Morning. Our switch customers want to run 40 Gigabit Ethernet between buildings, 10 km over one pair of single-mode fibres, so we need our own 40G QSFP+ LR4 optical transceiver. Plan on 100,000 a year. The whole module should cost us under $150 to build, and the shell, latch and handle get no more than $4 of that. It carries four lanes of 10.3 Gbit/s each way, runs on 3.3 V within the 2.5 W power class, and works at 0 to 70 °C case temperature. It has to pass the switch's radiated emissions test.

The cage is fixed by SFF-8436/8661. The body is 18.35 x 8.5 mm, each ±0.1, and 52.4 mm long. The cage's stop tab meets the module 4.2 mm before its rear tip, and two side flaps catch it 29.6 mm in front of that stop. The card edge is 16.4 x 1.0 mm with 38 contacts at 0.8 mm, ending 2.5 mm past the stop. The front takes a normal duplex LC cord (IEC 61754-20, axes 6.25 mm apart). With everything shut, the part outside the cage may be 20 mm long and 19.5 mm wide, and may stand 1.6 mm beyond the label face and 3.4 mm beyond the heat-sink face. Keep it under 50 g.

Technicians swap these from the aisle, by hand, with the switch running. It should click in and hold by itself, and stay put if someone yanks the cord with 90 N. To let go it should need one finger and no more than 15 N, while the cage flaps push back with up to 15 N along the module. Whatever people pull on must survive 30 N. Any plastic they touch must be UL 94 V-0.

The designer's answer:

**What the cage leaves me**

Almost every outside size is given, so the work is inside an 18.35 x 8.5 mm section and in 20 mm of nose. I measure x rearward from the step behind the head and z from the heat-sink face. The stop face is then at x = 48.2 and the latch shoulders are at 18.6.

There are three load cases. A 90 N yank on the cord runs from the LC catches through the shell to the cage's flaps. A 30 N pull acts on the handle. A release stroke works against 15 N from the flaps plus my own return springs.

**Four colours in 18 mm**

Four lasers in separate 5.6 mm cans would stand 22.4 mm wide side by side, which is more than the module. I buy a transmitter and a receiver that each combine four wavelengths in one box. The boxes are 5.8 mm wide, so two fit at the 6.25 mm port pitch with 0.45 mm between them, in a room 14.2 mm wide. Flex tails with a bow of slack join them to the board, so the board's tolerance doesn't push on the optics.

The transmitter's 0.9 W leaves through an 11 x 5 mm silicone pad, 1.0 mm thick and squeezed to 0.8. At an assumed 3 W/mK the drop is 0.9 x 0.0008 / (3 x 55e-6), about 4.4 K. The shell's floor under the pad is 1.05 mm of metal, and the host's heat sink rides on its other face. A third pad takes the driver and limiting amplifier to a pedestal. Thin pads under the cover hold the boxes down and keep them off the metal.

**Letting go of the cage**

The flaps drop into hollows in the module's sides and stand before square shoulders. Something must lift them out. I use a stainless slider with two long arms, whose raised tips move 1.8 mm forward past the shoulders. The tips come out flush with the body's width, nominally 0.2 mm beyond the shoulders' square faces, and a 20° ramp follows.

What pulls the slider? A rigid loop fixed to it would be simplest. But the nose is already 19.1 mm long, and a loop with 4.5 mm of finger room in front would pass the 20 mm limit. So I use a bail that folds under the nose and swings out 80°. Open, its grip stands about 4.5 mm clear of the nose, in front of the ports. That also means a plugged cord blocks the bail before the slider moves.

The bail turns on pins at the top of the nose. Drive pins 3.95 mm from that axis move the slider. If they sat in plain holes they would drag it 3.8 mm, and the springs would go solid. So each runs in a window: it swings free for 53°, meets the window's upright front edge, then draws the slider 1.8 mm. A slot round each pivot pin stops the slider at both ends.

Two springs of 0.25 mm wire, 1.4 mm outside, with 17 active coils, bring it home. The rate is 70,000 x 0.25⁴ / (8 x 1.15³ x 17) = 1.32 N/mm. Fitted 1.5 mm short of free length, the pair gives 4.0 N at rest and 8.7 N at full stroke. They return the slider even if the bail is left hanging. The bail itself is shut by hand and held by a bump on each cheek of the slider.

Finger force at the end of the swing is (8.7 + 15) x 3.95 / 10 = 9.4 N before friction.

The springs push 1.4 mm inside the line of the arms, which would splay the tips outward in the cage. I form the arms with an inward set, 3° at the joggle and 2.5° at the hollow, so they lie on their channel floors. An ear on each spring tab also runs in a groove of the cover.

**Shell: cast, not cut**

The $4 decides this. The LC bores are square with 0.3 mm corners and closed above and at the sides for 9 mm, so milling would need a 0.6 mm cutter fifteen diameters long. A folded sheet box would need separate blocks for the catches, pivots and pedestal. Die casting gives all of them in one shot. I choose zinc because it fills the 0.6 mm walls round the spring sockets, and 50 g leaves room for its weight. The base needs one slide for the ports and one for each side. Only the threads and pivot holes are drilled. The cover is a second casting from an open-and-shut die. Both are nickel plated, so their joints conduct.

The seam needs more than screws. Half a wavelength at 10.3 GHz is 14.5 mm, and the front and rear screws are 50 mm apart. A 0.5 mm conductive bead down each side, squeezed 0.1 mm, closes that gap. A conductive silicone gasket closes the shell round the two optical barrels.

The board lies against rails of the cover, with 0.15 mm left to the base's ledges for thickness tolerance. Side notches key it. The rear boss passes through it, so the screw clamps metal to metal and not laminate.

**Small pieces at volume**

The slider (0.3 mm) and bail (0.7 mm) are half-hard 304 strip from progressive dies. The pins are cold headed: the pivot pins press into the nose, and the drive pins are riveted into the bail. The grip is PA6 V0 moulded over the bail's crossbar. It stiffens the bar, but the steel is sized to carry the pull alone, as the check shows. When shut the grip bears on a lug of the nose, so a push goes into the casting. Screws are M1.6 x 6 countersunk with locking patch. Labels are polyester film in recesses, below the sliding faces.

**Putting it together**

The slider goes over the nose first. The bail, with grip and drive pins already on, springs over it, and the pivot pins are pressed in. Then come the thermal pads, the soldered board with its optics and gasket, and the return springs. The cover follows with its beads and pads, then three screws and the labels.

**Check against the brief**

- *Cage fit:* met nominally. Length, stop and shoulders are on the standard's figures. The body is drawn at 18.35 x 8.5 mm; the ±0.1 on each has to be gauged on plated castings. Width over the slider's tips depends on the arms' inward set, so each lot has to be gauged with springs fitted.
- *Front envelope, shut:* met in length (19.1 of 20 mm) and on the sink side (2.5 of 3.4). The width is nominally 19.3 of 19.5 over the pivot pins' heads, to be gauged once they are pressed in. On the label side the cover's head, the slider's bridge and the bail's legs stand 1.4 nominally. At the full 1.6, the 0.05 mm of play at the pivots could lift the bail and slider past the limit. I allow another 0.05 each for the pivots' height, the cover's plate and the strip parts, which makes 0.2 in all. That uses up the 1.6, so the height has to be gauged. The nose's top is low enough to keep 0.2 mm under the bridge.
- *Card edge and LC ports:* nominal sizes met for the card's outline (16.4 x 1.0 mm) and the port pitch (6.25 mm). The 38 contacts aren't drawn yet and are to be checked on the board's layout, and the cast port pitch is to be gauged.
- *90 N on the cord:* to be tested; the stresses are low on paper, as die-cast zinc yields at about 220 MPa. The flaps overlap the shoulders by 0.52 mm and, if they span them, bear on 3.3 mm of height a side, so 90 / (2 x 0.52 x 3.3) = 26 MPa. The four LC catches, 0.5 x 1.6 mm each, see 28 MPa if the plug's ears fill them. A pull test follows.
- *Release under 15 N:* 9.4 N before friction; to be tested. Under the flaps' load I expect only about 0.1 mm of the tips' 0.2 mm lift to remain, the tightest margin in the latch. The arms' give has to be worked out before tooling; if it takes more, the shoulders' square faces must be lower.
- *30 N on the handle:* to be pull-tested hot. A straight pull on the open bail bends its crossbar across the strip's thickness. Spread over a 10 mm fingertip that is 94.5 Nmm. In 0.5 mm strip it would mean 1,080 MPa in bare steel, which fails. With the nylon sharing the load by stiffness, that steel would still see about 600 MPa, and hot nylon helps less. So the bail is of 0.7 mm strip, which sees about 94.5 / (2.1 x 0.7² / 6) = 550 MPa with no help from the nylon. Half-hard 304 yields at 760 MPa or more by ASTM A666, but JIS G 4313 allows 470, so the strip's order must call for the first.
- *2.5 W:* to be measured. The optics and their two chips take 0.9 + 0.4 + 0.7 + 0.4 = 2.4 W, which leaves 0.1 W for everything else. The controller's draw and the supply's losses must be added up before layout; if they pass that, I need a thriftier laser driver.
- *10 km, four lanes, 0 to 70 °C, emissions:* to be tested. The ports' gasket is squeezed 11% in height but only about 3% in width, so I'd look there first for a leak, and widen the gasket to cure it.
- *Under 50 g:* estimated at 45 g; to be weighed.
- *Clicks in, swapped by hand with the switch running:* no tool is needed; the click and the inrush current are to be tested.
- *V-0:* not shown yet. The grip's grade is V-0, but its UL listing has to reach down to the 0.5 mm over the crossbar; the label film's rating is still to be confirmed.
- *Cost:* not costed; quotes for 100,000 a year are needed against both limits. Two castings, two strip parts, headed pins and only three screws serve the $4; bought optics take most of the $150.

design.py (build123d, millimetres) builds the pieces and their assembly, and ends with product, the parts list, where each made piece names the folder of its shop programs. Its other words: bodies: what moves as one, the first standing still; joins: how the copies of a body hold; joints: a tree, each at 0 in the pose drawn; holds_by: the pair that keeps a setting, or hand, or load; flexible: thin and springy; stops: copies that meet at the end of a range; followers: pushed along until they touch; springs: their two ends; order: each copy with the way it comes from, and how far; show: about six seconds of the product at work; stands: false if it is held, hung or bolted down; mounted: what a wall, door or bench holds; set: formed after fitting; pushed: stays until it is moved on; bends: pressed aside as the other moves; part_of: the larger machine; in_place: wound, tied or threaded where it sits; yearly: how many are made in a year; spec: the ratings, loads, sizes and flows of such a product; tools: tool points with their payload.

FILE: design.py
from math import atan2, cos, degrees, hypot, radians, tan

from build123d import *


# The module lies label up: x runs from the step behind its head toward the card edge, z from the heat-sink face.
# Body in the cage: QSFP+ (SFF-8436, SFF-8661)
WIDTH, HEIGHT, TIP_X = 18.35, 8.5, 52.4
STOP_X, STOP_W, STOP_DEPTH = 48.2, 16.8, 1.8
SHOULDER_X, SHOULDER_LEAD, SHOULDER_RAMP = STOP_X - 29.6, 0.2, 0.55  # latch shoulders, with a ramp of 20 degrees
SIDE = WIDTH / 2
SEAM_Z, WALL_END, LIP_Z = 7.3, 44.5, 2.7
HEAD_X, HEAD_LOW, HEAD_TOP = -10, -0.5, 9.9  # 0.2 below the limit, for the latch's play and tolerances
WINDOW_L, WINDOW_W, WINDOW_Y = 1.8, 1.6, 6.2
TONGUE_END, TONGUE_W = 50.2, 13.7
TONGUE_T, TONGUE_ROOT = 0.65, 0.8  # thick enough to fill in the die and, at its root, to bear a knock
EDGE_R, CORNER_R, SHEET_R, DRAFT = 0.2, 0.4, 0.3, 1.5
LEAN, PLAY, SEAT_PLAY, END_PLAY = tan(radians(DRAFT)), 0.1, 0.05, 0.3
UP, DOWN, BACK, OUT = (0, 0, 1), (0, 0, -1), (1, 0, 0), (0, 1, 0)

# Nose with two ports: LC duplex (IEC 61754-20)
NOSE_X, NOSE_W, NOSE_LOW, NOSE_TOP = -19.1, 15.4, 1.7, 9.4
DECK_X, DECK_LOW, DECK_CHAMFER = -17.6, -0.4, 1.2
GATE_ROOM = 0.4  # behind the nose, for what is left of the cover's gate
PORT, PORT_R, PORT_PITCH, AXIS_Z, PORT_LEAD = 4.69, 0.3, 6.25, 4.5, 0.3
PORT_YS, PORT_LOW, PORT_TOP = (-PORT_PITCH / 2, PORT_PITCH / 2), AXIS_Z - PORT / 2, AXIS_Z + PORT / 2
KEY_W, EAR_W, EAR_Z = 3.4, 4.4, 1.2  # the ears' way is narrower than the plug's frame
CATCH_X, EAR_L, EAR_RAMP, KEY_L = NOSE_X + 3.4, 2.5, 1.5, 4.5
PORT_END, STUB_X = CATCH_X + 8.7, CATCH_X + 9.9

# Transmitter and receiver, their seats and flex tails
FERRULE_D, BARREL_D, BARREL_X = 1.25, 2.9, STUB_X - 4
GASKET_X, GROOVE_W, GROOVE_H = PORT_END + 0.8, 11.3, 2 * (SEAM_Z - AXIS_Z)
GASKET_T, GASKET_W, GASKET_H, GASKET_HOLE = 1, GROOVE_W + 0.3, GROOVE_H + 0.7, BARREL_D - 0.1  # squeezed on edge, all round
FLANGE_X, FLANGE_T, FLANGE_D = GASKET_X + GASKET_T + PLAY, 0.8, 4.2
RIB_X = FLANGE_X + FLANGE_T
ROOM_X, ROOM_W, ROOM_R = RIB_X + 1, 14.2, 0.65
RING_X, RING_D = ROOM_X + 0.3, 3.8
BOX_X, BOX_L, BOX_W, BOX_H = -2.5, 11.6, 5.8, 5.3
SHELF_L, SHELF_T, SHELF_Z = 2, 1, 4.3
FLEX_W, FLEX_T, FLEX_LAP, FLEX_Y, FLEX_R = 4.6, 0.15, 2.2, 2.7, 2
BOW_X, BOW = 15.5, 0.9  # the tails' slack
PAD_L, PAD_W, PAD_T, PAD_R, PAD_SQUEEZE = 11, 5, 1, 0.5, 0.2
FLOOR_Z = AXIS_Z - BOX_H / 2 - PAD_T + PAD_SQUEEZE
LID_PAD_T, LID_PAD_SQUEEZE, BOX_GAP = 0.5, 0.1, 0.25  # the boxes are circuit ground, and touch no metal
CEILING_Z = AXIS_Z + BOX_H / 2 + LID_PAD_T - LID_PAD_SQUEEZE

# Card edge: QSFP+, 2 x 19 contacts
CARD_W, CARD_T, CARD_Z, CARD_END, CARD_R = 16.4, 1, 5.25, STOP_X + 2.5, 0.5
CARD_X, CARD_KEY_X, CARD_KEY_R = 22.3, 41, 0.8
LEDGE_W, REAR_WALL, BOSS_D, CARD_GAP = 0.7, 1, 3.2, 0.15
CARD_TOP = CARD_Z + CARD_T  # the chips' pad presses this face against the cover's rails
LEDGE_Z, BOSS_Z, CARD_HOLE = CARD_Z - CARD_GAP, CARD_TOP + CARD_GAP, BOSS_D + 2 * PLAY
CHIP_X, CHIP_Y, CHIP, CHIP_H = 32, 3.5, 5, 0.9
CONTROLLER_X, HOLLOW_W, PART_ROOM = 30.2, 6, 0.35  # hollow in the cover over the controller
BAY_X, BAY_W = CARD_X - 2 * PLAY, CARD_W + 2 * PLAY
PEDESTAL_Z = CARD_Z - CHIP_H - PAD_T + PAD_SQUEEZE

# Screws: ISO 7046 M1.6
SCREW_D, SCREW_HEAD, SCREW_HEAD_H, SCREW_SUNK, SINK_D, CLEAR_D = 1.6, 2.8, 1, 0.15, 3.1, 1.8
SCREW_RIM = SCREW_HEAD_H - (SCREW_HEAD - SCREW_D) / 2
BOSS_FLARE = 0.2  # the cover's boss widens round the rear screw's seat
CROSS_L, CROSS_W, CROSS_DEPTH, SCREW_TIP = 1.7, 0.4, 0.8, 0.2
SCREW_L, TAP_DRILL, TAP_SPARE = 6, 1.25, 0.55  # the tap passes the tip, and the drill the tap
FRONT_SCREW_X, FRONT_SCREW_Y, REAR_SCREW_X = -6.9, 7.15, 43.3
SCREWS = [  # x, y, the cover's face, the boss's face
    (FRONT_SCREW_X, -FRONT_SCREW_Y, HEAD_TOP, SEAM_Z),
    (FRONT_SCREW_X, FRONT_SCREW_Y, HEAD_TOP, SEAM_Z),
    (REAR_SCREW_X, 0, HEIGHT, BOSS_Z),
]
TAPPED = [((x, y, z), SCREW_L + SCREW_SUNK - (top - z) + TAP_SPARE) for x, y, top, z in SCREWS]

# Slider; its y sizes are to the middle of the strip
SLIDER_T, SLIDER_R = 0.3, 0.3
BRIDGE_X, BRIDGE_END = -17.3, -10.7
CHEEK_Y, CHEEK_END, CHEEK_LOW, CHEEK_STEP = 8.2, -10.2, 0.9, 8.9
BUMP, BUMP_D, BUMP_H = (-13.1, 2), 0.4, 0.3  # the detent: it stands in the bail's slit
ARM_Y, ARM_LOW, ARM_TOP, JOGGLE_X = 8.95, 1.6, 7.2, -9.5
DIP_X, DIP_END, DIP = 12.5, 17.2, 0.65
LIFTER_X, LIFTER_END, LIFTER_W, LIFTER_Z, LIFTER_Y = 18.8, 20.7, 2.2, 4.4, SIDE - SLIDER_T / 2
ARM_END, NOTCH_END, HOLLOW_Y, CHANNEL_Y = SHOULDER_X - END_PLAY, LIFTER_END + END_PLAY, ARM_Y - DIP, ARM_Y - SLIDER_T / 2 - SEAT_PLAY
TOE_IN, TIP_IN = 3, 2.5  # degrees: the arms and their tips spring inward, and lie on their channels' floors against the springs' push
TAB_X, TAB_Y, TAB_W, TAB_ROOT = ARM_END - SLIDER_T / 2, 6.3, 1.3, 17.4  # spring tab
KEEPER_W, KEEPER_TOP = 1.2, 7.65  # the tab rises into a groove of the cover, so a snag can't splay the arm
FITTING_SHIFT = LIFTER_END - SHOULDER_X + 2 * PLAY
ARM_PATH = [(CHEEK_END, CHEEK_Y), (JOGGLE_X, CHEEK_Y), (JOGGLE_X + ARM_Y - CHEEK_Y, ARM_Y), (DIP_X, ARM_Y), (DIP_END, HOLLOW_Y)]
LIFTER_PATH = ARM_PATH + [(LIFTER_X, HOLLOW_Y), (LIFTER_X + LIFTER_Y - HOLLOW_Y, LIFTER_Y), (LIFTER_END, LIFTER_Y)]
TAB_PATH = ARM_PATH + [(TAB_X, HOLLOW_Y), (TAB_X, TAB_Y)]
BRIDGE_PATH = [(0, HEAD_TOP - SLIDER_T / 2), (CHEEK_Y, HEAD_TOP - SLIDER_T / 2), (CHEEK_Y, CHEEK_STEP)]
CHEEK = [(BRIDGE_X, 2.2, SHEET_R), (-14.5, CHEEK_LOW, SHEET_R), (CHEEK_END, CHEEK_LOW, SHEET_R)]

# Return springs, in sockets that are walled off from the room
SPRING_D, SPRING_WIRE, SPRING_COILS, SPRING_FREE, SPRING_L = 1.4, 0.25, 17, 8.9, 7.4
SPRING_X, SPRING_Y, SPRING_Z = ARM_END - SLIDER_T - SPRING_L, 6.9, ARM_TOP - TAB_W / 2
SOCKET, SOCKET_H, SOCKET_L, SOCKET_WALL = SPRING_D + 2 * PLAY, SPRING_D + PLAY, 2.8, 0.6
SOCKET_Y = SPRING_Y - SOCKET / 2
NECK_X, NECK_W = SPRING_X - SOCKET_WALL, 2 * (SOCKET_Y - SOCKET_WALL)

# Seam: the cover's tongues, and a conductive bead from the ports' gasket to the rear wall
RIB_W, RIB_DEPTH, STEP_DEPTH = 0.7, 1.5, 0.6
BEAD_D, BEAD_SQUEEZE, BEAD_R = 0.5, 0.1, 0.5
BEAD_X, BEAD_FRONT_Y, BEAD_NECK_Y, BEAD_REAR_Y = GASKET_X + GASKET_T, (ROOM_W + SOCKET_WALL) / 2, (NECK_W + SOCKET_WALL) / 2, 8.5
BEAD_PATH = [(BEAD_X, GROOVE_W / 2), (BEAD_X, BEAD_FRONT_Y), (NECK_X + SOCKET_WALL / 2, BEAD_FRONT_Y), (NECK_X + SOCKET_WALL / 2, BEAD_NECK_Y),
             (NOTCH_END, BEAD_NECK_Y), (NOTCH_END, BEAD_REAR_Y), (WALL_END - SOCKET_WALL, BEAD_REAR_Y)]

# Bail, pins and grip
BAIL_T, BAIL_R, BAIL_Y, BAR_Z = 0.7, 0.7, 8.8, -1.65
BAIL_X, BAIL_END, BAIL_TOP, BAIL_FRONT_R, BAIL_REAR_R = -16.7, -10.2, HEAD_TOP, 1, 2.5
LEG_X, LEG_END, SLIT_W, SLIT_Z = -16.2, -13.9, 1.2, 3.3
FINGER_END, FINGER_LOW, WAIST_Z, HIP_Z = -11.2, 1.3, 4.5, 6.3
BAR_X, BAR_END, BAR_NECK_Y, BAR_FLARE_Y = -15.5, -13.4, 4, 6.5  # crossbar inside the grip
LEG_LOW = BAR_Z + BAIL_T / 2 + BAIL_R
LEG = [(LEG_X, LEG_LOW), (BAIL_X, BAIL_TOP, BAIL_FRONT_R), (BAIL_END, BAIL_TOP, BAIL_REAR_R), (BAIL_END, HIP_Z, BAIL_FRONT_R),
       (FINGER_END, WAIST_Z, BAIL_FRONT_R), (FINGER_END, FINGER_LOW, SHEET_R), (LEG_END + SLIT_W, FINGER_LOW, SHEET_R),
       (LEG_END + SLIT_W, SLIT_Z, SHEET_R), (LEG_END, SLIT_Z, SHEET_R), (LEG_END, LEG_LOW)]
BAR = [(BAR_X, BAR_NECK_Y), (LEG_X, BAR_FLARE_Y), (LEG_END, BAR_FLARE_Y), (BAR_END, BAR_NECK_Y)]
BAIL_PATH = [(0, BAR_Z), (BAIL_Y, BAR_Z), (BAIL_Y, BAIL_TOP)]
PIVOT, DRIVE = (-15.3, 8.3), (-11.4, 7.7)
PIN_HEAD, PIN_HEAD_H, PIN_TIP = 1.8, 0.4, 0.1
PIN_D, PIN_L, PIVOT_DEPTH, PIN_TIGHT = 1, 2.2, 2.8, 0.015
STUD_D, STUD_L, RIVET_D = 1.3, 0.6, 1  # both pins have a shoulder of this diameter
EYE_D, JOURNAL_L = STUD_D + PLAY, BAIL_Y + BAIL_T / 2 + PLAY - NOSE_W / 2
PIVOT_R, PIVOT_END, STUD_END = (PIN_D + PIN_TIGHT) / 2, -JOURNAL_L - PIN_L, -BAIL_T - STUD_L
PIVOT_SHANK = [(0, PIVOT_END), (PIVOT_R - PIN_TIP, PIVOT_END), (PIVOT_R, PIVOT_END + PIN_TIP),
               (PIVOT_R, -JOURNAL_L), (STUD_D / 2, -JOURNAL_L), (STUD_D / 2, 0)]
DRIVE_SHANK = [(0, STUD_END), (STUD_D / 2 - PIN_TIP, STUD_END), (STUD_D / 2, STUD_END + PIN_TIP),
               (STUD_D / 2, -BAIL_T), (RIVET_D / 2, -BAIL_T), (RIVET_D / 2, 0)]
# The stud swings free in the slider's window, then meets its upright front edge and draws it out
SWING, STROKE = 80, 1.8
CRANK = hypot(DRIVE[0] - PIVOT[0], DRIVE[1] - PIVOT[1])
CRANK_ANGLE = degrees(atan2(PIVOT[1] - DRIVE[1], DRIVE[0] - PIVOT[0])) + SWING
CAM_X, CAM_LOW, CAM_H = PIVOT[0] + CRANK * cos(radians(CRANK_ANGLE)) + STROKE - STUD_D / 2, PIVOT[1] - CRANK - EYE_D / 2 - PLAY, 1.9
STUD_ROOM, CAM_R, CAM_TOP_R = STUD_D / 2 + PLAY, 2.6, 0.55
CAM = [(CAM_X, CAM_LOW, CORNER_R), (CAM_X, CAM_LOW + CAM_H, CORNER_R), (DRIVE[0] - STUD_ROOM, DRIVE[1], CORNER_R),
       (DRIVE[0] - STUD_ROOM, DRIVE[1] + STUD_ROOM, CAM_TOP_R), (DRIVE[0] + STUD_ROOM, DRIVE[1] + STUD_ROOM, CAM_TOP_R), (DRIVE[0] + STUD_ROOM, CAM_LOW, CAM_R)]
PIVOT_SLOT = (PIVOT[0] + PLAY / 2, PIVOT[0] + STROKE - PLAY / 2)  # its ends stop the slider
GRIP_X, GRIP_END, GRIP_W, GRIP_T, GRIP_R = -17, -13.3, 19.2, 1.7, 0.35
WAIST_X, LOBE_X, LOBE_Y, LOBE_ROOT, HOLLOW_X = -15.8, -11.8, 5, 7.2, -13.3
WAIST_R, HOLLOW_R, LOBE_R, GRIP_CORNER = 20, 10, 1.5, 0.6
LUG_X = HOLLOW_X + HOLLOW_R * (hypot(LOBE_X - HOLLOW_X, LOBE_Y) / LOBE_Y - 1)  # the bottom of the grip's hollow
LUG_END, LUG_ARC, LUG_Z = -10.9, 16, -2  # the shut grip bears on this lug of the nose
LIFT = GRIP_T / 2 - BAR_Z

# Labels: middle, length, width
LABEL_T, LABEL_R, LABEL_MARGIN, LABEL_SUNK = 0.1, 1, 0.3, 0.15
RATING_X, RATING_L, RATING_W = 26.6, 27, 15
SERIAL_X, SERIAL_Z, SERIAL_L, SERIAL_W, SERIAL_MARGIN = 29.5, 4.6, 15.8, 4.6, 0.2


def plan(z, x0, x1, width, r=0, ys=(0,)):
    """Rectangles at height z from x0 to x1, one on each y."""
    with BuildSketch(Plane.XY.offset(z)) as sketch:
        with Locations(*[((x0 + x1) / 2, y) for y in ys]):
            Rectangle(x1 - x0, width)
        if r:
            fillet(sketch.vertices(), r)
    return sketch.sketch


def across(x, z0, z1, width, r=0, ys=PORT_YS):
    """Rectangles across the module at x from z0 to z1, one on each y."""
    with BuildSketch(Plane.YZ.offset(x)) as sketch:
        with Locations(*[(y, (z0 + z1) / 2) for y in ys]):
            Rectangle(width, z1 - z0)
        if r:
            fillet(sketch.vertices(), r)
    return sketch.sketch


def shape(plane, corners):
    """A polygon of corners (u, v) or (u, v, radius)."""
    with BuildSketch(plane) as sketch:
        Polygon(*[c[:2] for c in corners], align=None)
        for u, v, r in (c for c in corners if len(c) == 3):
            fillet(sketch.vertices().sort_by_distance((u, v, 0))[0], r)
    return sketch.sketch


def strip(plane, path, t, r):
    """The edge of a strip of thickness t, bent along path with the inside radius r."""
    with BuildSketch(plane) as sketch:
        with BuildLine():
            FilletPolyline(*path, radius=r + t / 2)
        trace(line_width=t)
    return sketch.sketch


def cradle(y):
    """The U in which a receptacle's barrel lies, open toward the cover."""
    r, flare = BARREL_D / 2 + SEAT_PLAY, (SEAM_Z - AXIS_Z) * LEAN
    with BuildSketch(Plane.YZ.offset(PORT_END)) as sketch:
        Polygon((y - r, AXIS_Z), (y + r, AXIS_Z), (y + r + flare, SEAM_Z), (y - r - flare, SEAM_Z), align=None)
        with Locations((y, AXIS_Z)):
            Circle(r)
    return sketch.sketch


def both(y):
    return (-y, y)

def make_base(drilled=True):
    with BuildPart() as base:
        # Body, with the thicker head and the rear lip
        body = [(HEAD_X, HEAD_LOW), (0, HEAD_LOW), (0, 0), (TIP_X, 0, CORNER_R), (TIP_X, LIP_Z, EDGE_R),
                (WALL_END + LEAN * (SEAM_Z - LIP_Z), LIP_Z, EDGE_R), (WALL_END, SEAM_Z), (HEAD_X, SEAM_Z)]
        extrude(across(HEAD_X, HEAD_LOW, HEIGHT, WIDTH, EDGE_R, (0,)), -HEAD_X)
        extrude(across(0, 0, HEIGHT, WIDTH, EDGE_R, (0,)), TIP_X)
        extrude(shape(Plane.XZ, body), WIDTH, both=True, mode=Mode.INTERSECT)
        # Channels for the slider's arms, the latch shoulders with their notches
        floor = CHANNEL_Y - DIP
        channel = [(HEAD_X, NOSE_W / 2), (JOGGLE_X + 2 * PLAY, NOSE_W / 2), (JOGGLE_X + 2 * PLAY + CHANNEL_Y - NOSE_W / 2, CHANNEL_Y),
                   (DIP_X - FITTING_SHIFT, CHANNEL_Y), (DIP_END - FITTING_SHIFT, floor), (SHOULDER_X, floor),
                   (SHOULDER_X, SIDE - SHOULDER_LEAD), (SHOULDER_X + SHOULDER_RAMP, SIDE), (HEAD_X, SIDE)]
        for side in both(1):
            extrude(shape(Plane.XY.offset(ARM_LOW - PLAY), [(x, side * y) for x, y in channel]), HEIGHT, dir=UP, mode=Mode.SUBTRACT)
        notches = plan(LIFTER_Z, SHOULDER_X, NOTCH_END, SIDE - floor, ys=both((SIDE + floor) / 2))
        extrude(notches, (LIFTER_W + END_PLAY) / 2, both=True, mode=Mode.SUBTRACT)
        # Spring sockets, and room for the tabs' stroke
        extrude(plan(SEAM_Z, SPRING_X, SHOULDER_X, SOCKET, ys=both(SPRING_Y)), -SOCKET_H, mode=Mode.SUBTRACT)
        extrude(plan(SEAM_Z, SPRING_X + SOCKET_L, SHOULDER_X, SIDE - SPRING_Y, ys=both((SIDE + SPRING_Y) / 2)), -SOCKET_H, mode=Mode.SUBTRACT)
        # Recess for the cage's stop tab, between two horns, and the lip's windows
        extrude(plan(0, STOP_X, TIP_X + 1, STOP_W, CORNER_R), STOP_DEPTH, mode=Mode.SUBTRACT)
        extrude(plan(STOP_DEPTH, STOP_X, STOP_X + WINDOW_L, WINDOW_W, EDGE_R, both(WINDOW_Y)), LIP_Z, mode=Mode.SUBTRACT)
        # Recess of the serial label, open to the seam
        with BuildSketch(Plane.XZ.offset(SIDE)):
            with Locations((SERIAL_X, SERIAL_Z - SERIAL_W / 2 - SERIAL_MARGIN)):
                RectangleRounded(SERIAL_L + 2 * SERIAL_MARGIN, HEIGHT, LABEL_R, align=(Align.CENTER, Align.MIN))
        extrude(amount=-LABEL_SUNK, mode=Mode.SUBTRACT)
        # Nose, with the deck that carries the plugs' catches
        nose = [(NOSE_X, NOSE_LOW, EDGE_R), (DECK_X, NOSE_LOW), (DECK_X, DECK_LOW + DECK_CHAMFER, CORNER_R), (DECK_X + DECK_CHAMFER, DECK_LOW, CORNER_R),
                (HEAD_X, DECK_LOW), (HEAD_X, SEAM_Z), (HEAD_X - GATE_ROOM, SEAM_Z + END_PLAY), (HEAD_X - GATE_ROOM - PLAY, NOSE_TOP), (NOSE_X, NOSE_TOP, EDGE_R)]
        extrude(shape(Plane.XZ, nose), NOSE_W / 2, both=True)
        extrude(plan(0, NOSE_X, TIP_X + 1, NOSE_W, CORNER_R) + plan(0, DECK_X, TIP_X + 1, WIDTH), HEAD_TOP, both=True, mode=Mode.INTERSECT)
        # Lug behind the grip, curved like its hollow
        lug = [(LUG_X, DECK_LOW), (LUG_X, LUG_Z, PLAY), (LUG_X + 2 * SHEET_R, LUG_Z, SHEET_R), (LUG_END, DECK_LOW)]
        centre = Axis((LUG_X + HOLLOW_R, 0, 0), UP)
        revolve(shape(Plane.XZ, lug).rotate(centre, -LUG_ARC / 2), centre, LUG_ARC)
        # LC ports: parallel square bore, lead-in, the ears' way with a ramp that centres the plug, the latch's way, window behind the catches
        extrude(across(NOSE_X, PORT_LOW, PORT_TOP, PORT, PORT_R), PORT_END - NOSE_X, mode=Mode.SUBTRACT)
        mouths = across(NOSE_X, PORT_LOW - PORT_LEAD, PORT_TOP + PORT_LEAD, PORT + 2 * PORT_LEAD, PORT_R + PORT_LEAD)
        extrude(mouths, PORT_LEAD, taper=45, mode=Mode.SUBTRACT)
        ear_end = CATCH_X + EAR_L
        ear_way = [(NOSE_X, EAR_Z), (ear_end, EAR_Z), (ear_end + EAR_RAMP, PORT_LOW + PORT_R), (NOSE_X, PORT_LOW + PORT_R)]
        for y in PORT_YS:
            extrude(shape(Plane.XZ.offset(y), ear_way), EAR_W / 2, both=True, mode=Mode.SUBTRACT)
        extrude(across(NOSE_X, EAR_Z, PORT_LOW, KEY_W), PORT_END - NOSE_X, mode=Mode.SUBTRACT)
        extrude(plan(DECK_LOW, NOSE_X, CATCH_X + KEY_L, KEY_W, ys=PORT_YS), EAR_Z - DECK_LOW, mode=Mode.SUBTRACT)
        extrude(plan(DECK_LOW, CATCH_X, ear_end, EAR_W, ys=PORT_YS), EAR_Z - DECK_LOW, mode=Mode.SUBTRACT)
        extrude(plan(SEAM_Z, HEAD_X, PORT_END, PORT, ys=PORT_YS), AXIS_Z - SEAM_Z, mode=Mode.SUBTRACT)
        # Room for the optics, the flex tails and the board
        rear = WALL_END - REAR_WALL
        half = [(ROOM_X, ROOM_W / 2), (NECK_X, ROOM_W / 2), (NECK_X, NECK_W / 2), (BAY_X, NECK_W / 2), (BAY_X, BAY_W / 2 - LEDGE_W), (rear, BAY_W / 2 - LEDGE_W)]
        room = [(x, -y, ROOM_R) for x, y in half] + [(x, y, ROOM_R) for x, y in reversed(half)]
        extrude(shape(Plane.XY.offset(SEAM_Z), room), SEAM_Z - FLOOR_Z, dir=DOWN, taper=DRAFT, mode=Mode.SUBTRACT)
        fillet(base.faces().filter_by(Plane.XY).filter_by_position(Axis.Z, FLOOR_Z - PLAY, FLOOR_Z + PLAY).edges(), CORNER_R)
        extrude(plan(LEDGE_Z, BAY_X, TIP_X, BAY_W, EDGE_R), SEAM_Z - LEDGE_Z, taper=-DRAFT, mode=Mode.SUBTRACT)
        # The rear wall stays below the ledges, clear of the lanes that cross it
        extrude(plan(LEDGE_Z, rear - ROOM_R, TIP_X, CARD_W - 2 * LEDGE_W), -CARD_GAP, mode=Mode.SUBTRACT)
        # Cradles of the receptacles, and the groove for their flanges and the gasket
        for y in PORT_YS:
            extrude(cradle(y), BOX_X - PORT_END, dir=BACK, mode=Mode.SUBTRACT)
        extrude(plan(SEAM_Z, GASKET_X - SEAT_PLAY / 2, RIB_X + SEAT_PLAY / 2, GROOVE_W, EDGE_R), -GROOVE_H, taper=0.5, mode=Mode.SUBTRACT)
        # Heat pedestal, the board's keys, and the rear boss, which stands through the board
        extrude(plan(PEDESTAL_Z, CHIP_X - PAD_W / 2, CHIP_X + PAD_W / 2, PAD_L, CORNER_R), FLOOR_Z - PEDESTAL_Z, taper=-DRAFT)
        with BuildSketch(Plane.XY.offset(LEDGE_Z)):
            with Locations(*[(CARD_KEY_X, y) for y in both(CARD_W / 2)]):
                Circle(CARD_KEY_R - PLAY)
        extrude(amount=CARD_T)
        with BuildSketch(Plane.XY.offset(BOSS_Z)):
            with Locations((REAR_SCREW_X, 0)):
                Circle(BOSS_D / 2)
        extrude(amount=FLOOR_Z - BOSS_Z, taper=-DRAFT)
        if drilled:
            # Tapped holes, and the pivots' holes
            for mouth, depth in TAPPED:
                with Locations(mouth):
                    Hole(SCREW_D / 2, depth)
                    Cylinder(TAP_DRILL / 2, depth + TAP_SPARE, align=(Align.CENTER, Align.CENTER, Align.MAX), mode=Mode.SUBTRACT)
            with Locations(*[Location((PIVOT[0], side * NOSE_W / 2, PIVOT[1]), (-90 * side, 0, 0)) for side in both(1)]):
                Hole(PIN_D / 2, PIVOT_DEPTH)
    return base.part


def make_cover():
    with BuildPart() as cover:
        # Plate with the raised head and the tongue over the card
        plate = [(HEAD_X, SEAM_Z), (WALL_END, SEAM_Z), (WALL_END, HEIGHT), (0, HEIGHT), (0, HEAD_TOP), (HEAD_X, HEAD_TOP)]
        extrude(shape(Plane.XZ, plate), SIDE, both=True)
        extrude(plan(HEIGHT, WALL_END - 1, TONGUE_END, TONGUE_W, EDGE_R), -TONGUE_ROOT)
        taper = [(WALL_END, HEIGHT - TONGUE_ROOT), (TONGUE_END, HEIGHT - TONGUE_ROOT), (TONGUE_END, HEIGHT - TONGUE_T)]
        extrude(shape(Plane.XZ, taper), SIDE, both=True, mode=Mode.SUBTRACT)
        rim = cover.edges().filter_by(Axis.X).filter_by(lambda e: abs(e.center().Y) > SIDE - PLAY and e.center().Z > SEAM_Z + PLAY)
        fillet(rim + cover.edges().filter_by(Axis.Y).group_by(Axis.Z)[-1], EDGE_R)
        # Recess of the rating label
        half_l = RATING_L / 2 + LABEL_MARGIN
        extrude(plan(HEIGHT, RATING_X - half_l, RATING_X + half_l, RATING_W + 2 * LABEL_MARGIN, CORNER_R), -LABEL_SUNK, mode=Mode.SUBTRACT)
        # Rails on the board, rear wall and boss, hollow over the controller
        extrude(plan(SEAM_Z, CARD_X, WALL_END, LEDGE_W, ys=both((CARD_W - LEDGE_W) / 2)), CARD_TOP - SEAM_Z)
        extrude(plan(SEAM_Z, WALL_END - REAR_WALL, WALL_END, CARD_W - LEDGE_W), BOSS_Z - SEAM_Z)
        with Locations((REAR_SCREW_X, 0, BOSS_Z)):
            Cone(BOSS_D / 2, BOSS_D / 2 + BOSS_FLARE, HEIGHT - TONGUE_T - BOSS_Z, align=(Align.CENTER, Align.CENTER, Align.MIN))
        extrude(plan(SEAM_Z, CONTROLLER_X - HOLLOW_W / 2, CONTROLLER_X + HOLLOW_W / 2, HOLLOW_W, 1), PART_ROOM, taper=30, mode=Mode.SUBTRACT)
        # Ribs and a step that lap the seam and stiffen the plate; grooves for the beads and the slider's keepers
        extrude(plan(SEAM_Z, ROOM_X + ROOM_R, NECK_X - ROOM_R, RIB_W, EDGE_R, both((ROOM_W - RIB_W) / 2 - PLAY)), -RIB_DEPTH, taper=DRAFT)
        extrude(plan(SEAM_Z, NECK_X + PLAY, CARD_X, NECK_W - 2 * PLAY, ROOM_R), -STEP_DEPTH, taper=DRAFT)
        for side in both(1):
            groove = strip(Plane.XY.offset(SEAM_Z), [(x, side * y) for x, y in BEAD_PATH], BEAD_D + PLAY, BEAD_R - (BEAD_D + PLAY) / 2)
            extrude(groove, BEAD_D - BEAD_SQUEEZE, dir=UP, mode=Mode.SUBTRACT)
        keepers = plan(SEAM_Z, SPRING_X + SPRING_L - STROKE - END_PLAY, SHOULDER_X, KEEPER_W + 4 * PLAY, EDGE_R, both(TAB_Y + KEEPER_W / 2))
        extrude(keepers, KEEPER_TOP + PLAY - SEAM_Z, mode=Mode.SUBTRACT)
        # Ceilings of the ports, saddles on the barrels, and a hollow for the pads on the optics' boxes
        extrude(plan(SEAM_Z, HEAD_X + PLAY, PORT_END - PLAY, PORT - 2 * PLAY, ys=PORT_YS), PORT_TOP - SEAM_Z)
        extrude(plan(SEAM_Z, PORT_END - 2 * PLAY, PORT_END + PLAY, BARREL_D, ys=PORT_YS), PORT_TOP - SEAM_Z, taper=DRAFT)  # ties each ceiling to its saddle
        for x0, x1 in ((PORT_END, GASKET_X), (RIB_X + PLAY, ROOM_X)):
            extrude(plan(SEAM_Z, x0, x1, BARREL_D, ys=PORT_YS), AXIS_Z + 0.4 * BARREL_D - SEAM_Z, taper=DRAFT)
        with Locations(*[Location((RIB_X, y, AXIS_Z), (0, 90, 0)) for y in PORT_YS]):
            Cylinder(BARREL_D / 2 + SEAT_PLAY, 2 * BARREL_D, mode=Mode.SUBTRACT)
        extrude(plan(SEAM_Z, BOX_X - BOX_GAP, BOX_X + BOX_L + BOX_GAP, PORT_PITCH + BOX_W + 2 * BOX_GAP, ROOM_R), CEILING_Z - SEAM_Z, mode=Mode.SUBTRACT)
        # Sunk seats of the screws
        sunk = SCREW_SUNK + SCREW_RIM - (SINK_D - SCREW_HEAD) / 2
        with Locations(*[(x, y, top - sunk) for x, y, top, _ in SCREWS]):
            CounterSinkHole(CLEAR_D / 2, SINK_D / 2, counter_sink_angle=90)
    return cover.part


def make_slider():
    lifter_low = LIFTER_Z - LIFTER_W / 2
    with BuildPart() as slider:
        # Half of the bridge and one cheek
        extrude(strip(Plane.YZ.offset(BRIDGE_X), BRIDGE_PATH, SLIDER_T, SLIDER_R), BRIDGE_END - BRIDGE_X, dir=BACK)
        extrude(shape(Plane.XZ.offset(-CHEEK_Y), CHEEK + [(CHEEK_END, CHEEK_STEP, SHEET_R), (BRIDGE_X, CHEEK_STEP)]), SLIDER_T / 2, both=True)
        # Arm with its hollow for the cage's flap, the lifter that frees the flap, and the spring's tab with its keeper
        for path, z, width in ((ARM_PATH + [(TAB_ROOT, HOLLOW_Y)], ARM_LOW, ARM_TOP - ARM_LOW),
                               (ARM_PATH + [(ARM_END, HOLLOW_Y)], ARM_LOW, lifter_low - ARM_LOW),
                               (LIFTER_PATH, lifter_low, LIFTER_W), (TAB_PATH, ARM_TOP - TAB_W, TAB_W)):
            extrude(strip(Plane.XY.offset(z), path, SLIDER_T, SLIDER_R), width, dir=UP)
        extrude(across(TAB_X, ARM_TOP, KEEPER_TOP, KEEPER_W, ys=(TAB_Y + KEEPER_W / 2,)), SLIDER_T / 2, both=True)
        # Slot for the pivot and window for the drive pin
        with BuildSketch(Plane.XZ):
            SlotCenterPoint((sum(PIVOT_SLOT) / 2, PIVOT[1]), (PIVOT_SLOT[1], PIVOT[1]), EYE_D)
            add(shape(Plane.XY, CAM))
        extrude(amount=-SIDE, mode=Mode.SUBTRACT)
        # Bump of the detent, pressed outward
        for y, mode in ((CHEEK_Y + SLIDER_T / 2, Mode.ADD), (CHEEK_Y - SLIDER_T / 2, Mode.SUBTRACT)):
            with Locations(Location((BUMP[0], y + BUMP_H / 2, BUMP[1]), (-90, 0, 0))):
                Cone(BUMP_D / 2 + BUMP_H, BUMP_D / 2, BUMP_H, mode=mode)
        mirror(about=Plane.XZ)
    return slider.part


def make_bail():
    inner = BAIL_Y - BAIL_T / 2
    with BuildPart() as bail:
        # Half of the crossbar, waisted like the grip, and one leg with its finger
        extrude(shape(Plane.XY.offset(BAR_Z), [(BAR_X, 0), *BAR, (BAR_END, 0)]), BAIL_T / 2, both=True)
        fold = [(BAR_FLARE_Y, BAR_Z), (BAIL_Y, BAR_Z), (BAIL_Y, LEG_LOW + PLAY)]
        extrude(strip(Plane.YZ.offset(LEG_X), fold, BAIL_T, BAIL_R), LEG_END - LEG_X, dir=BACK)
        extrude(shape(Plane.XZ.offset(-inner), LEG), BAIL_T, dir=OUT)
        with BuildSketch(Plane.XZ):
            with Locations(PIVOT):
                Circle(EYE_D / 2)
            with Locations(DRIVE):
                Circle(RIVET_D / 2)
        extrude(amount=-SIDE, mode=Mode.SUBTRACT)
        mirror(about=Plane.XZ)
    return bail.part


def make_grip():
    end, bail = GRIP_W / 2, make_bail()
    with BuildPart() as grip:
        # A bar with a waist in front and a hollowed thumb lobe behind
        half = [(GRIP_X, LOBE_ROOT, HOLLOW_R), (GRIP_X, end, GRIP_CORNER), (GRIP_END, end, GRIP_CORNER),
                (GRIP_END, LOBE_ROOT, GRIP_CORNER), (LOBE_X, LOBE_Y, LOBE_R)]
        outline = [(WAIST_X, 0, WAIST_R)] + half + [(HOLLOW_X, 0, HOLLOW_R)] + [(x, -y, r) for x, y, r in reversed(half)]
        extrude(shape(Plane.XY.offset(BAR_Z), outline), GRIP_T / 2, both=True)
        fillet(grip.faces().filter_by(Plane.XY).edges(), GRIP_R)
        add(bail, mode=Mode.SUBTRACT)
    return grip.part

def make_pin(shank):
    """A pin with a round head, which stands on z = 0; shank: the section below it."""
    with BuildPart() as pin:
        revolve(shape(Plane.XZ, shank + [(PIN_HEAD / 2, 0), (PIN_HEAD / 2, PIN_HEAD_H, EDGE_R), (0, PIN_HEAD_H)]), Axis.Z)
    return pin.part


def make_pivot_pin():
    """Knurled, and pressed into the nose up to its shoulder."""
    return make_pin(PIVOT_SHANK)


def make_drive_pin():
    """Its stud runs in the slider's window; the head is spun down on the bail."""
    return make_pin(DRIVE_SHANK)


def make_spring():
    with BuildPart() as spring:
        with BuildSketch():
            Circle(SPRING_D / 2)
            Circle(SPRING_D / 2 - SPRING_WIRE, mode=Mode.SUBTRACT)
        extrude(amount=SPRING_L)
    return spring.part


def make_screw():
    """ISO 7046 countersunk screw with a cross recess; the head's top is z = 0."""
    r, head = SCREW_D / 2, SCREW_HEAD / 2
    with BuildPart() as screw:
        section = [(0, -SCREW_L), (r - SCREW_TIP, -SCREW_L), (r, SCREW_TIP - SCREW_L), (r, r - head - SCREW_RIM), (head, -SCREW_RIM), (head, 0), (0, 0)]
        revolve(shape(Plane.XZ, section), Axis.Z)
        for plane in (Plane.XZ, Plane.YZ):
            wing = [(-CROSS_L / 2, 0), (-CROSS_W / 2, -CROSS_DEPTH), (CROSS_W / 2, -CROSS_DEPTH), (CROSS_L / 2, 0)]
            extrude(shape(plane, wing), CROSS_W / 2, both=True, mode=Mode.SUBTRACT)
    return screw.part


def make_board():
    """The bare board, with its chips' side up."""
    with BuildPart() as board:
        with BuildSketch():
            add(plan(0, CARD_X, CARD_END, CARD_W, CARD_R))
            with Locations(*[(CARD_KEY_X, y) for y in both(CARD_W / 2)]):
                Circle(CARD_KEY_R, mode=Mode.SUBTRACT)
            with Locations((REAR_SCREW_X, 0)):
                Circle(CARD_HOLE / 2, mode=Mode.SUBTRACT)
        extrude(amount=CARD_T)
    return board.part


def make_optic(side):
    """Transmitter or receiver about its optical axis: LC receptacle, flange, adjusting ring, box and feedthrough shelf."""
    with BuildPart() as optic:
        r = BARREL_D / 2
        barrel = [(STUB_X, 0), (STUB_X, FERRULE_D / 2), (BARREL_X + PORT_LEAD, FERRULE_D / 2), (BARREL_X, FERRULE_D / 2 + PORT_LEAD), (BARREL_X, r, EDGE_R),
                  (FLANGE_X, r), (FLANGE_X, FLANGE_D / 2), (RIB_X, FLANGE_D / 2), (RIB_X, r), (RING_X, r), (RING_X, RING_D / 2), (BOX_X, RING_D / 2), (BOX_X, 0)]
        revolve(shape(Plane.XY, barrel), Axis.X)
        extrude(plan(0, BOX_X, BOX_X + BOX_L, BOX_W, CORNER_R), BOX_H / 2, both=True)
        extrude(plan(SHELF_Z - AXIS_Z, BOX_X + BOX_L, BOX_X + BOX_L + SHELF_L, FLEX_W, ys=(side * (FLEX_Y - PORT_PITCH / 2),)), -SHELF_T)
    return optic.part


def make_flex():
    """From under the optic's shelf to the chips' side of the board, in a bow; the supply's tail lies alike on their other faces."""
    low, high, start = SHELF_Z - SHELF_T - FLEX_T / 2, CARD_Z - FLEX_T / 2, BOX_X + BOX_L
    path = [(start + PLAY, low), (start + SHELF_L + 1, low), (BOW_X, low - BOW), (CARD_X - FLEX_LAP, high), (CARD_X + FLEX_LAP, high)]
    with BuildPart() as flex:
        extrude(strip(Plane.XZ, path, FLEX_T, FLEX_R), FLEX_W / 2, both=True)
    return flex.part


def make_gasket():
    with BuildPart() as gasket:
        with BuildSketch():
            RectangleRounded(GASKET_W, GASKET_H, PAD_R)
            with Locations(*[(y, 0) for y in PORT_YS]):
                Circle(GASKET_HOLE / 2, mode=Mode.SUBTRACT)
        extrude(amount=GASKET_T)
    return gasket.part


def make_bead():
    with BuildPart() as bead:
        with BuildLine():
            FilletPolyline(*BEAD_PATH, radius=BEAD_R)
        with BuildSketch(Plane.XZ.offset(-BEAD_PATH[0][1])):
            with Locations((BEAD_X, 0)):
                Circle(BEAD_D / 2)
        sweep()
    return bead.part


def make_flat(length, width, t, r):
    with BuildPart() as flat:
        with BuildSketch():
            RectangleRounded(length, width, r)
        extrude(amount=t)
    return flat.part


def make_chip():
    return make_flat(CHIP, CHIP, CHIP_H, PLAY)


def make_thermal_pad():
    return make_flat(PAD_L, PAD_W, PAD_T, PAD_R)


def make_lid_pad():
    return make_flat(PAD_L, PAD_W, LID_PAD_T, PAD_R)


def make_rating_label():
    return make_flat(RATING_L, RATING_W, LABEL_T, LABEL_R)


def make_serial_label():
    return make_flat(SERIAL_L, SERIAL_W, LABEL_T, LABEL_R)


def at(x=0, y=0, z=0, turn=(0, 0, 0)):
    return Location((x, y, z + LIFT), turn)


if __name__ == "__main__":
    screw, spring, pad, flex, chip = make_screw(), make_spring(), make_thermal_pad(), make_flex(), make_chip()
    pivot_pin, drive_pin, bead, lid_pad = make_pivot_pin(), make_drive_pin(), make_bead(), make_lid_pad()
    bail_face = BAIL_Y + BAIL_T / 2
    assembly = Compound(children=[
        at() * make_base(),  # Base-1
        at() * make_cover(),  # Cover-1
        *[at(x, y, top - SCREW_SUNK) * screw for x, y, top, _ in SCREWS],  # Screw
        at() * make_slider(),  # Latch slider-1
        at() * make_bail(),  # Bail-1
        at() * make_grip(),  # Grip-1
        *[at(PIVOT[0], side * (NOSE_W / 2 + JOURNAL_L), PIVOT[1], (-90 * side, 0, 0)) * pivot_pin for side in both(1)],  # Pivot pin
        *[at(DRIVE[0], side * bail_face, DRIVE[1], (-90 * side, 0, 0)) * drive_pin for side in both(1)],  # Drive pin
        *[at(SPRING_X, y, SPRING_Z, (0, 90, 0)) * spring for y in both(SPRING_Y)],  # Return spring
        at(z=CARD_TOP, turn=(180, 0, 0)) * make_board(),  # Board-1
        at(CHIP_X, -CHIP_Y, CARD_Z, (180, 0, 0)) * chip,  # Laser driver-1
        at(CHIP_X, CHIP_Y, CARD_Z, (180, 0, 0)) * make_chip(),  # Limiting amplifier-1
        at(0, PORT_YS[0], AXIS_Z) * make_optic(-1),  # Transmitter-1
        at(0, PORT_YS[1], AXIS_Z) * make_optic(1),  # Receiver-1
        *[at(y=y) * flex for y in both(FLEX_Y)],  # Flex tail
        *[at(y=y, z=CARD_T + FLEX_T) * flex for y in both(FLEX_Y)],  # Supply tail
        at(GASKET_X, 0, AXIS_Z, (90, 90, 0)) * make_gasket(),  # EMI gasket-1
        *[at(z=SEAM_Z + BEAD_D / 2 - BEAD_SQUEEZE, turn=(turn, 0, 0)) * bead for turn in (180, 0)],  # Seam gasket
        *[at(BOX_X + BOX_L / 2, y, FLOOR_Z) * pad for y in PORT_YS],  # Thermal pad
        at(CHIP_X, 0, PEDESTAL_Z, (0, 0, 90)) * pad,  # Thermal pad-3
        *[at(BOX_X + BOX_L / 2, y, CEILING_Z - LID_PAD_T) * lid_pad for y in PORT_YS],  # Lid pad
        at(RATING_X, 0, HEIGHT - LABEL_SUNK) * make_rating_label(),  # Rating label-1
        at(SERIAL_X, LABEL_SUNK - SIDE, SERIAL_Z, (90, 0, 0)) * make_serial_label(),  # Serial label-1
    ])

product = {
    "name": "40G QSFP+ LR4 optical transceiver",
    "yearly": 100000,
    "pieces": {
        "Base": {"folder": "base", "material": "zinc", "finish": "nickel"},
        "Cover": {"folder": "cover", "material": "zinc", "finish": "nickel"},
        "Latch slider": {"folder": "slider", "material": "stainless steel 304", "finish": "stainless steel"},  # half-hard strip
        "Bail": {"folder": "bail", "material": "stainless steel 304", "finish": "stainless steel", "flexible": True},  # half-hard strip
        "Grip": {"folder": "grip", "material": "PA6 V0", "finish": "#1c3c9c plastic"},
        "Pivot pin": {"folder": "pivot_pin", "material": "stainless steel 304", "finish": "stainless steel"},
        "Drive pin": {"folder": "drive_pin", "material": "stainless steel 304", "finish": "stainless steel", "set": True},
        "Return spring": {"folder": "spring", "material": "stainless steel 304", "finish": "stainless steel"},  # spring-hard wire
        "Board": {"folder": "board", "material": "FR4", "finish": "green"},  # a low-loss grade
        "EMI gasket": {"folder": "gasket", "material": "silicone", "finish": "dark grey rubber"},  # filled with nickel-graphite
        "Thermal pad": {"folder": "thermal_pad", "material": "silicone", "finish": "pink rubber"},  # filled with alumina
        "Lid pad": {"folder": "lid_pad", "material": "silicone", "finish": "pink rubber"},  # the same, and it insulates
        "Rating label": {"folder": "rating_label", "material": "PET", "finish": "white plastic"},
        "Serial label": {"folder": "serial_label", "material": "PET", "finish": "white plastic"},
        "Screw": {"bought": "countersunk cross-recess screw ISO 7046 M1.6 x 6 with locking patch", "material": "stainless steel 304", "finish": "stainless steel",
                  "threads": [{"male": True, "d": SCREW_D, "pitch": 0.35, "from": [0, 0, -1], "to": [0, 0, -SCREW_L]}]},
        "Transmitter": {"bought": "4 x 10G CWDM DFB laser TOSA with four monitor diodes and insulated LC receptacle, 3.3 V 0.9 W", "material": "Kovar", "finish": "gold", "grams": 2.5},
        "Receiver": {"bought": "4 x 10G CWDM PIN ROSA with four power monitors and insulated LC receptacle, 3.3 V 0.4 W", "material": "Kovar", "finish": "gold", "grams": 2.5},
        "Flex tail": {"bought": "polyimide flex jumper, 13 ways at 0.35: four 100 ohm pairs between grounds, over a ground plane",
                      "material": "polyimide", "finish": "#c8781e plastic", "grams": 0.02, "flexible": True},
        "Supply tail": {"bought": "polyimide flex jumper, 9 ways at 0.5", "material": "polyimide", "finish": "#c8781e plastic", "grams": 0.02, "flexible": True},
        "Seam gasket": {"bought": "form-in-place bead of soft conductive silicone, 0.5", "material": "silicone", "finish": "dark grey rubber", "grams": 0.03},
        "Laser driver": {"bought": "quad 10G laser driver chip, QFN-32 5 x 5, 3.3 V 0.7 W", "finish": "black plastic", "grams": 0.07},
        "Limiting amplifier": {"bought": "quad 10G limiting amplifier chip, QFN-32 5 x 5, 3.3 V 0.4 W", "finish": "black plastic", "grams": 0.07},
    },
    "bodies": {"frame": ["Base-1"], "bail": ["Bail-1", "Grip-1", "Drive pin-1", "Drive pin-2"], "slider": ["Latch slider-1"]},
    "joins": [
        ["Grip-1", "Bail-1", "overmould"],
        *[[f"Pivot pin-{n}", "Base-1", "press"] for n in (1, 2)],
        *[[f"Drive pin-{n}", "Bail-1", "stake"] for n in (1, 2)],
        *[[copy, "Board-1", "solder"] for copy in ("Laser driver-1", "Limiting amplifier-1")],
        *[[f"{tail}-{n}", end, "solder"] for tail in ("Flex tail", "Supply tail")
          for n, optic in enumerate(("Transmitter-1", "Receiver-1"), 1) for end in (optic, "Board-1")],
        *[[f"Thermal pad-{n}", "Base-1", "glue"] for n in (1, 2, 3)],  # by their own tack
        *[[f"{soft}-{n}", "Cover-1", "glue"] for soft in ("Lid pad", "Seam gasket") for n in (1, 2)],  # the beads cure in their grooves
        ["Rating label-1", "Cover-1", "glue"], ["Serial label-1", "Base-1", "glue"],  # self-adhesive
    ],
    "joints": [
        {"name": "latch", "type": "hinge", "on": "frame", "moves": "bail", "at": [PIVOT[0], 0, PIVOT[1] + LIFT], "axis": [0, 1, 0], "range": [0, SWING],
         "holds_by": ["Bail-1", "Latch slider-1"]},  # shut by hand, the bail's fingers click over the slider's bumps
        {"name": "release", "type": "slide", "on": "frame", "moves": "slider", "at": [0, 0, LIFTER_Z + LIFT], "axis": [-1, 0, 0], "range": [0, STROKE]},
    ],
    "followers": [{"joint": "release", "between": ["Latch slider-1", "Drive pin-1"], "pushed": True}],  # the stud moves it both ways; the springs bring it home sooner
    "stops": [{"joint": "latch", "at": 0, "between": ["Grip-1", "Base-1"]},
              *[{"joint": "release", "at": end, "between": ["Latch slider-1", "Pivot pin-1"]} for end in (0, STROKE)]],  # the second ends the bail's swing too
    "bends": [["Bail-1", "Latch slider-1"]],  # the slider's thinner cheeks give most of the bumps' way
    "springs": [{"copy": f"Return spring-{n}", "from": ["frame", [SPRING_X, y, SPRING_Z + LIFT]], "to": ["slider", [SPRING_X + SPRING_L, y, SPRING_Z + LIFT]]}
                for n, y in enumerate(both(SPRING_Y), 1)],
    "order": [
        {"put": ["Base-1"]},
        {"put": ["Latch slider-1"], "path": [[-FITTING_SHIFT, 0, 0], [0, 0, 12]]},
        {"group": "handle", "steps": [
            {"put": ["Bail-1"]},
            {"put": ["Grip-1"], "in_place": "poured"},  # insert moulded
            {"put": ["Drive pin-1"], "from": [0, 1, 0], "travel": 4},
            {"put": ["Drive pin-2"], "from": [0, -1, 0], "travel": 4}]},
        {"put": ["@handle"], "from": [-1, 0, 0], "travel": 12},  # its legs spring apart until the studs drop into their windows
        {"put": ["Pivot pin-1"], "from": [0, -1, 0], "travel": 5},
        {"put": ["Pivot pin-2"], "from": [0, 1, 0], "travel": 5},
        {"put": ["Thermal pad-1", "Thermal pad-2", "Thermal pad-3"], "from": UP, "travel": 10},
        {"group": "engine", "steps": [
            {"put": ["Board-1"]},
            {"put": ["Laser driver-1", "Limiting amplifier-1"], "from": DOWN, "travel": 3},
            {"put": ["Flex tail-1", "Flex tail-2"], "from": DOWN, "travel": 3},
            {"put": ["Transmitter-1", "Receiver-1"], "from": UP, "travel": 6},
            {"put": ["Supply tail-1", "Supply tail-2"], "from": UP, "travel": 3},
            {"put": ["EMI gasket-1"], "from": [-1, 0, 0], "travel": 6}]},
        {"put": ["@engine"], "from": UP, "travel": 12},
        {"put": ["Return spring-1", "Return spring-2"], "from": UP, "travel": 5},
        {"group": "lid", "steps": [
            {"put": ["Cover-1"]},
            {"put": ["Seam gasket-1", "Seam gasket-2"], "in_place": "poured"},
            {"put": ["Lid pad-1", "Lid pad-2"], "from": DOWN, "travel": 3}]},
        {"put": ["@lid"], "from": UP, "travel": 8},
        {"put": ["Screw-1", "Screw-2", "Screw-3"], "from": UP, "travel": 8},
        {"put": ["Rating label-1"], "from": UP, "travel": 3},
        {"put": ["Serial label-1"], "from": [0, -1, 0], "travel": 3},
    ],
    "show": [{"move": {"latch": SWING}, "seconds": 1.5}, {"move": {"latch": 0}, "seconds": 1.5}] * 2,
    "stands": False, "mounted": ["Base-1"], "part_of": "network switch",
    "spec": {
        "size": [72, 19.3, None], "grams": 45, "volts": 3.3, "watts": 2.5,
        "mates": [["Base-1", "QSFP module"], ["Base-1", "LC adapter"]],
        "swap": {"pull": [-1, 0, 0], "grip": "Grip-1", "release": "latch", "tools": False},
        "work": [{"drive": "latch", "by": "finger", "out": "release", "travel": 1.7, "newtons": 15}],
        "loads": [{"joint": "latch", "newtons": 30}],
    },
}
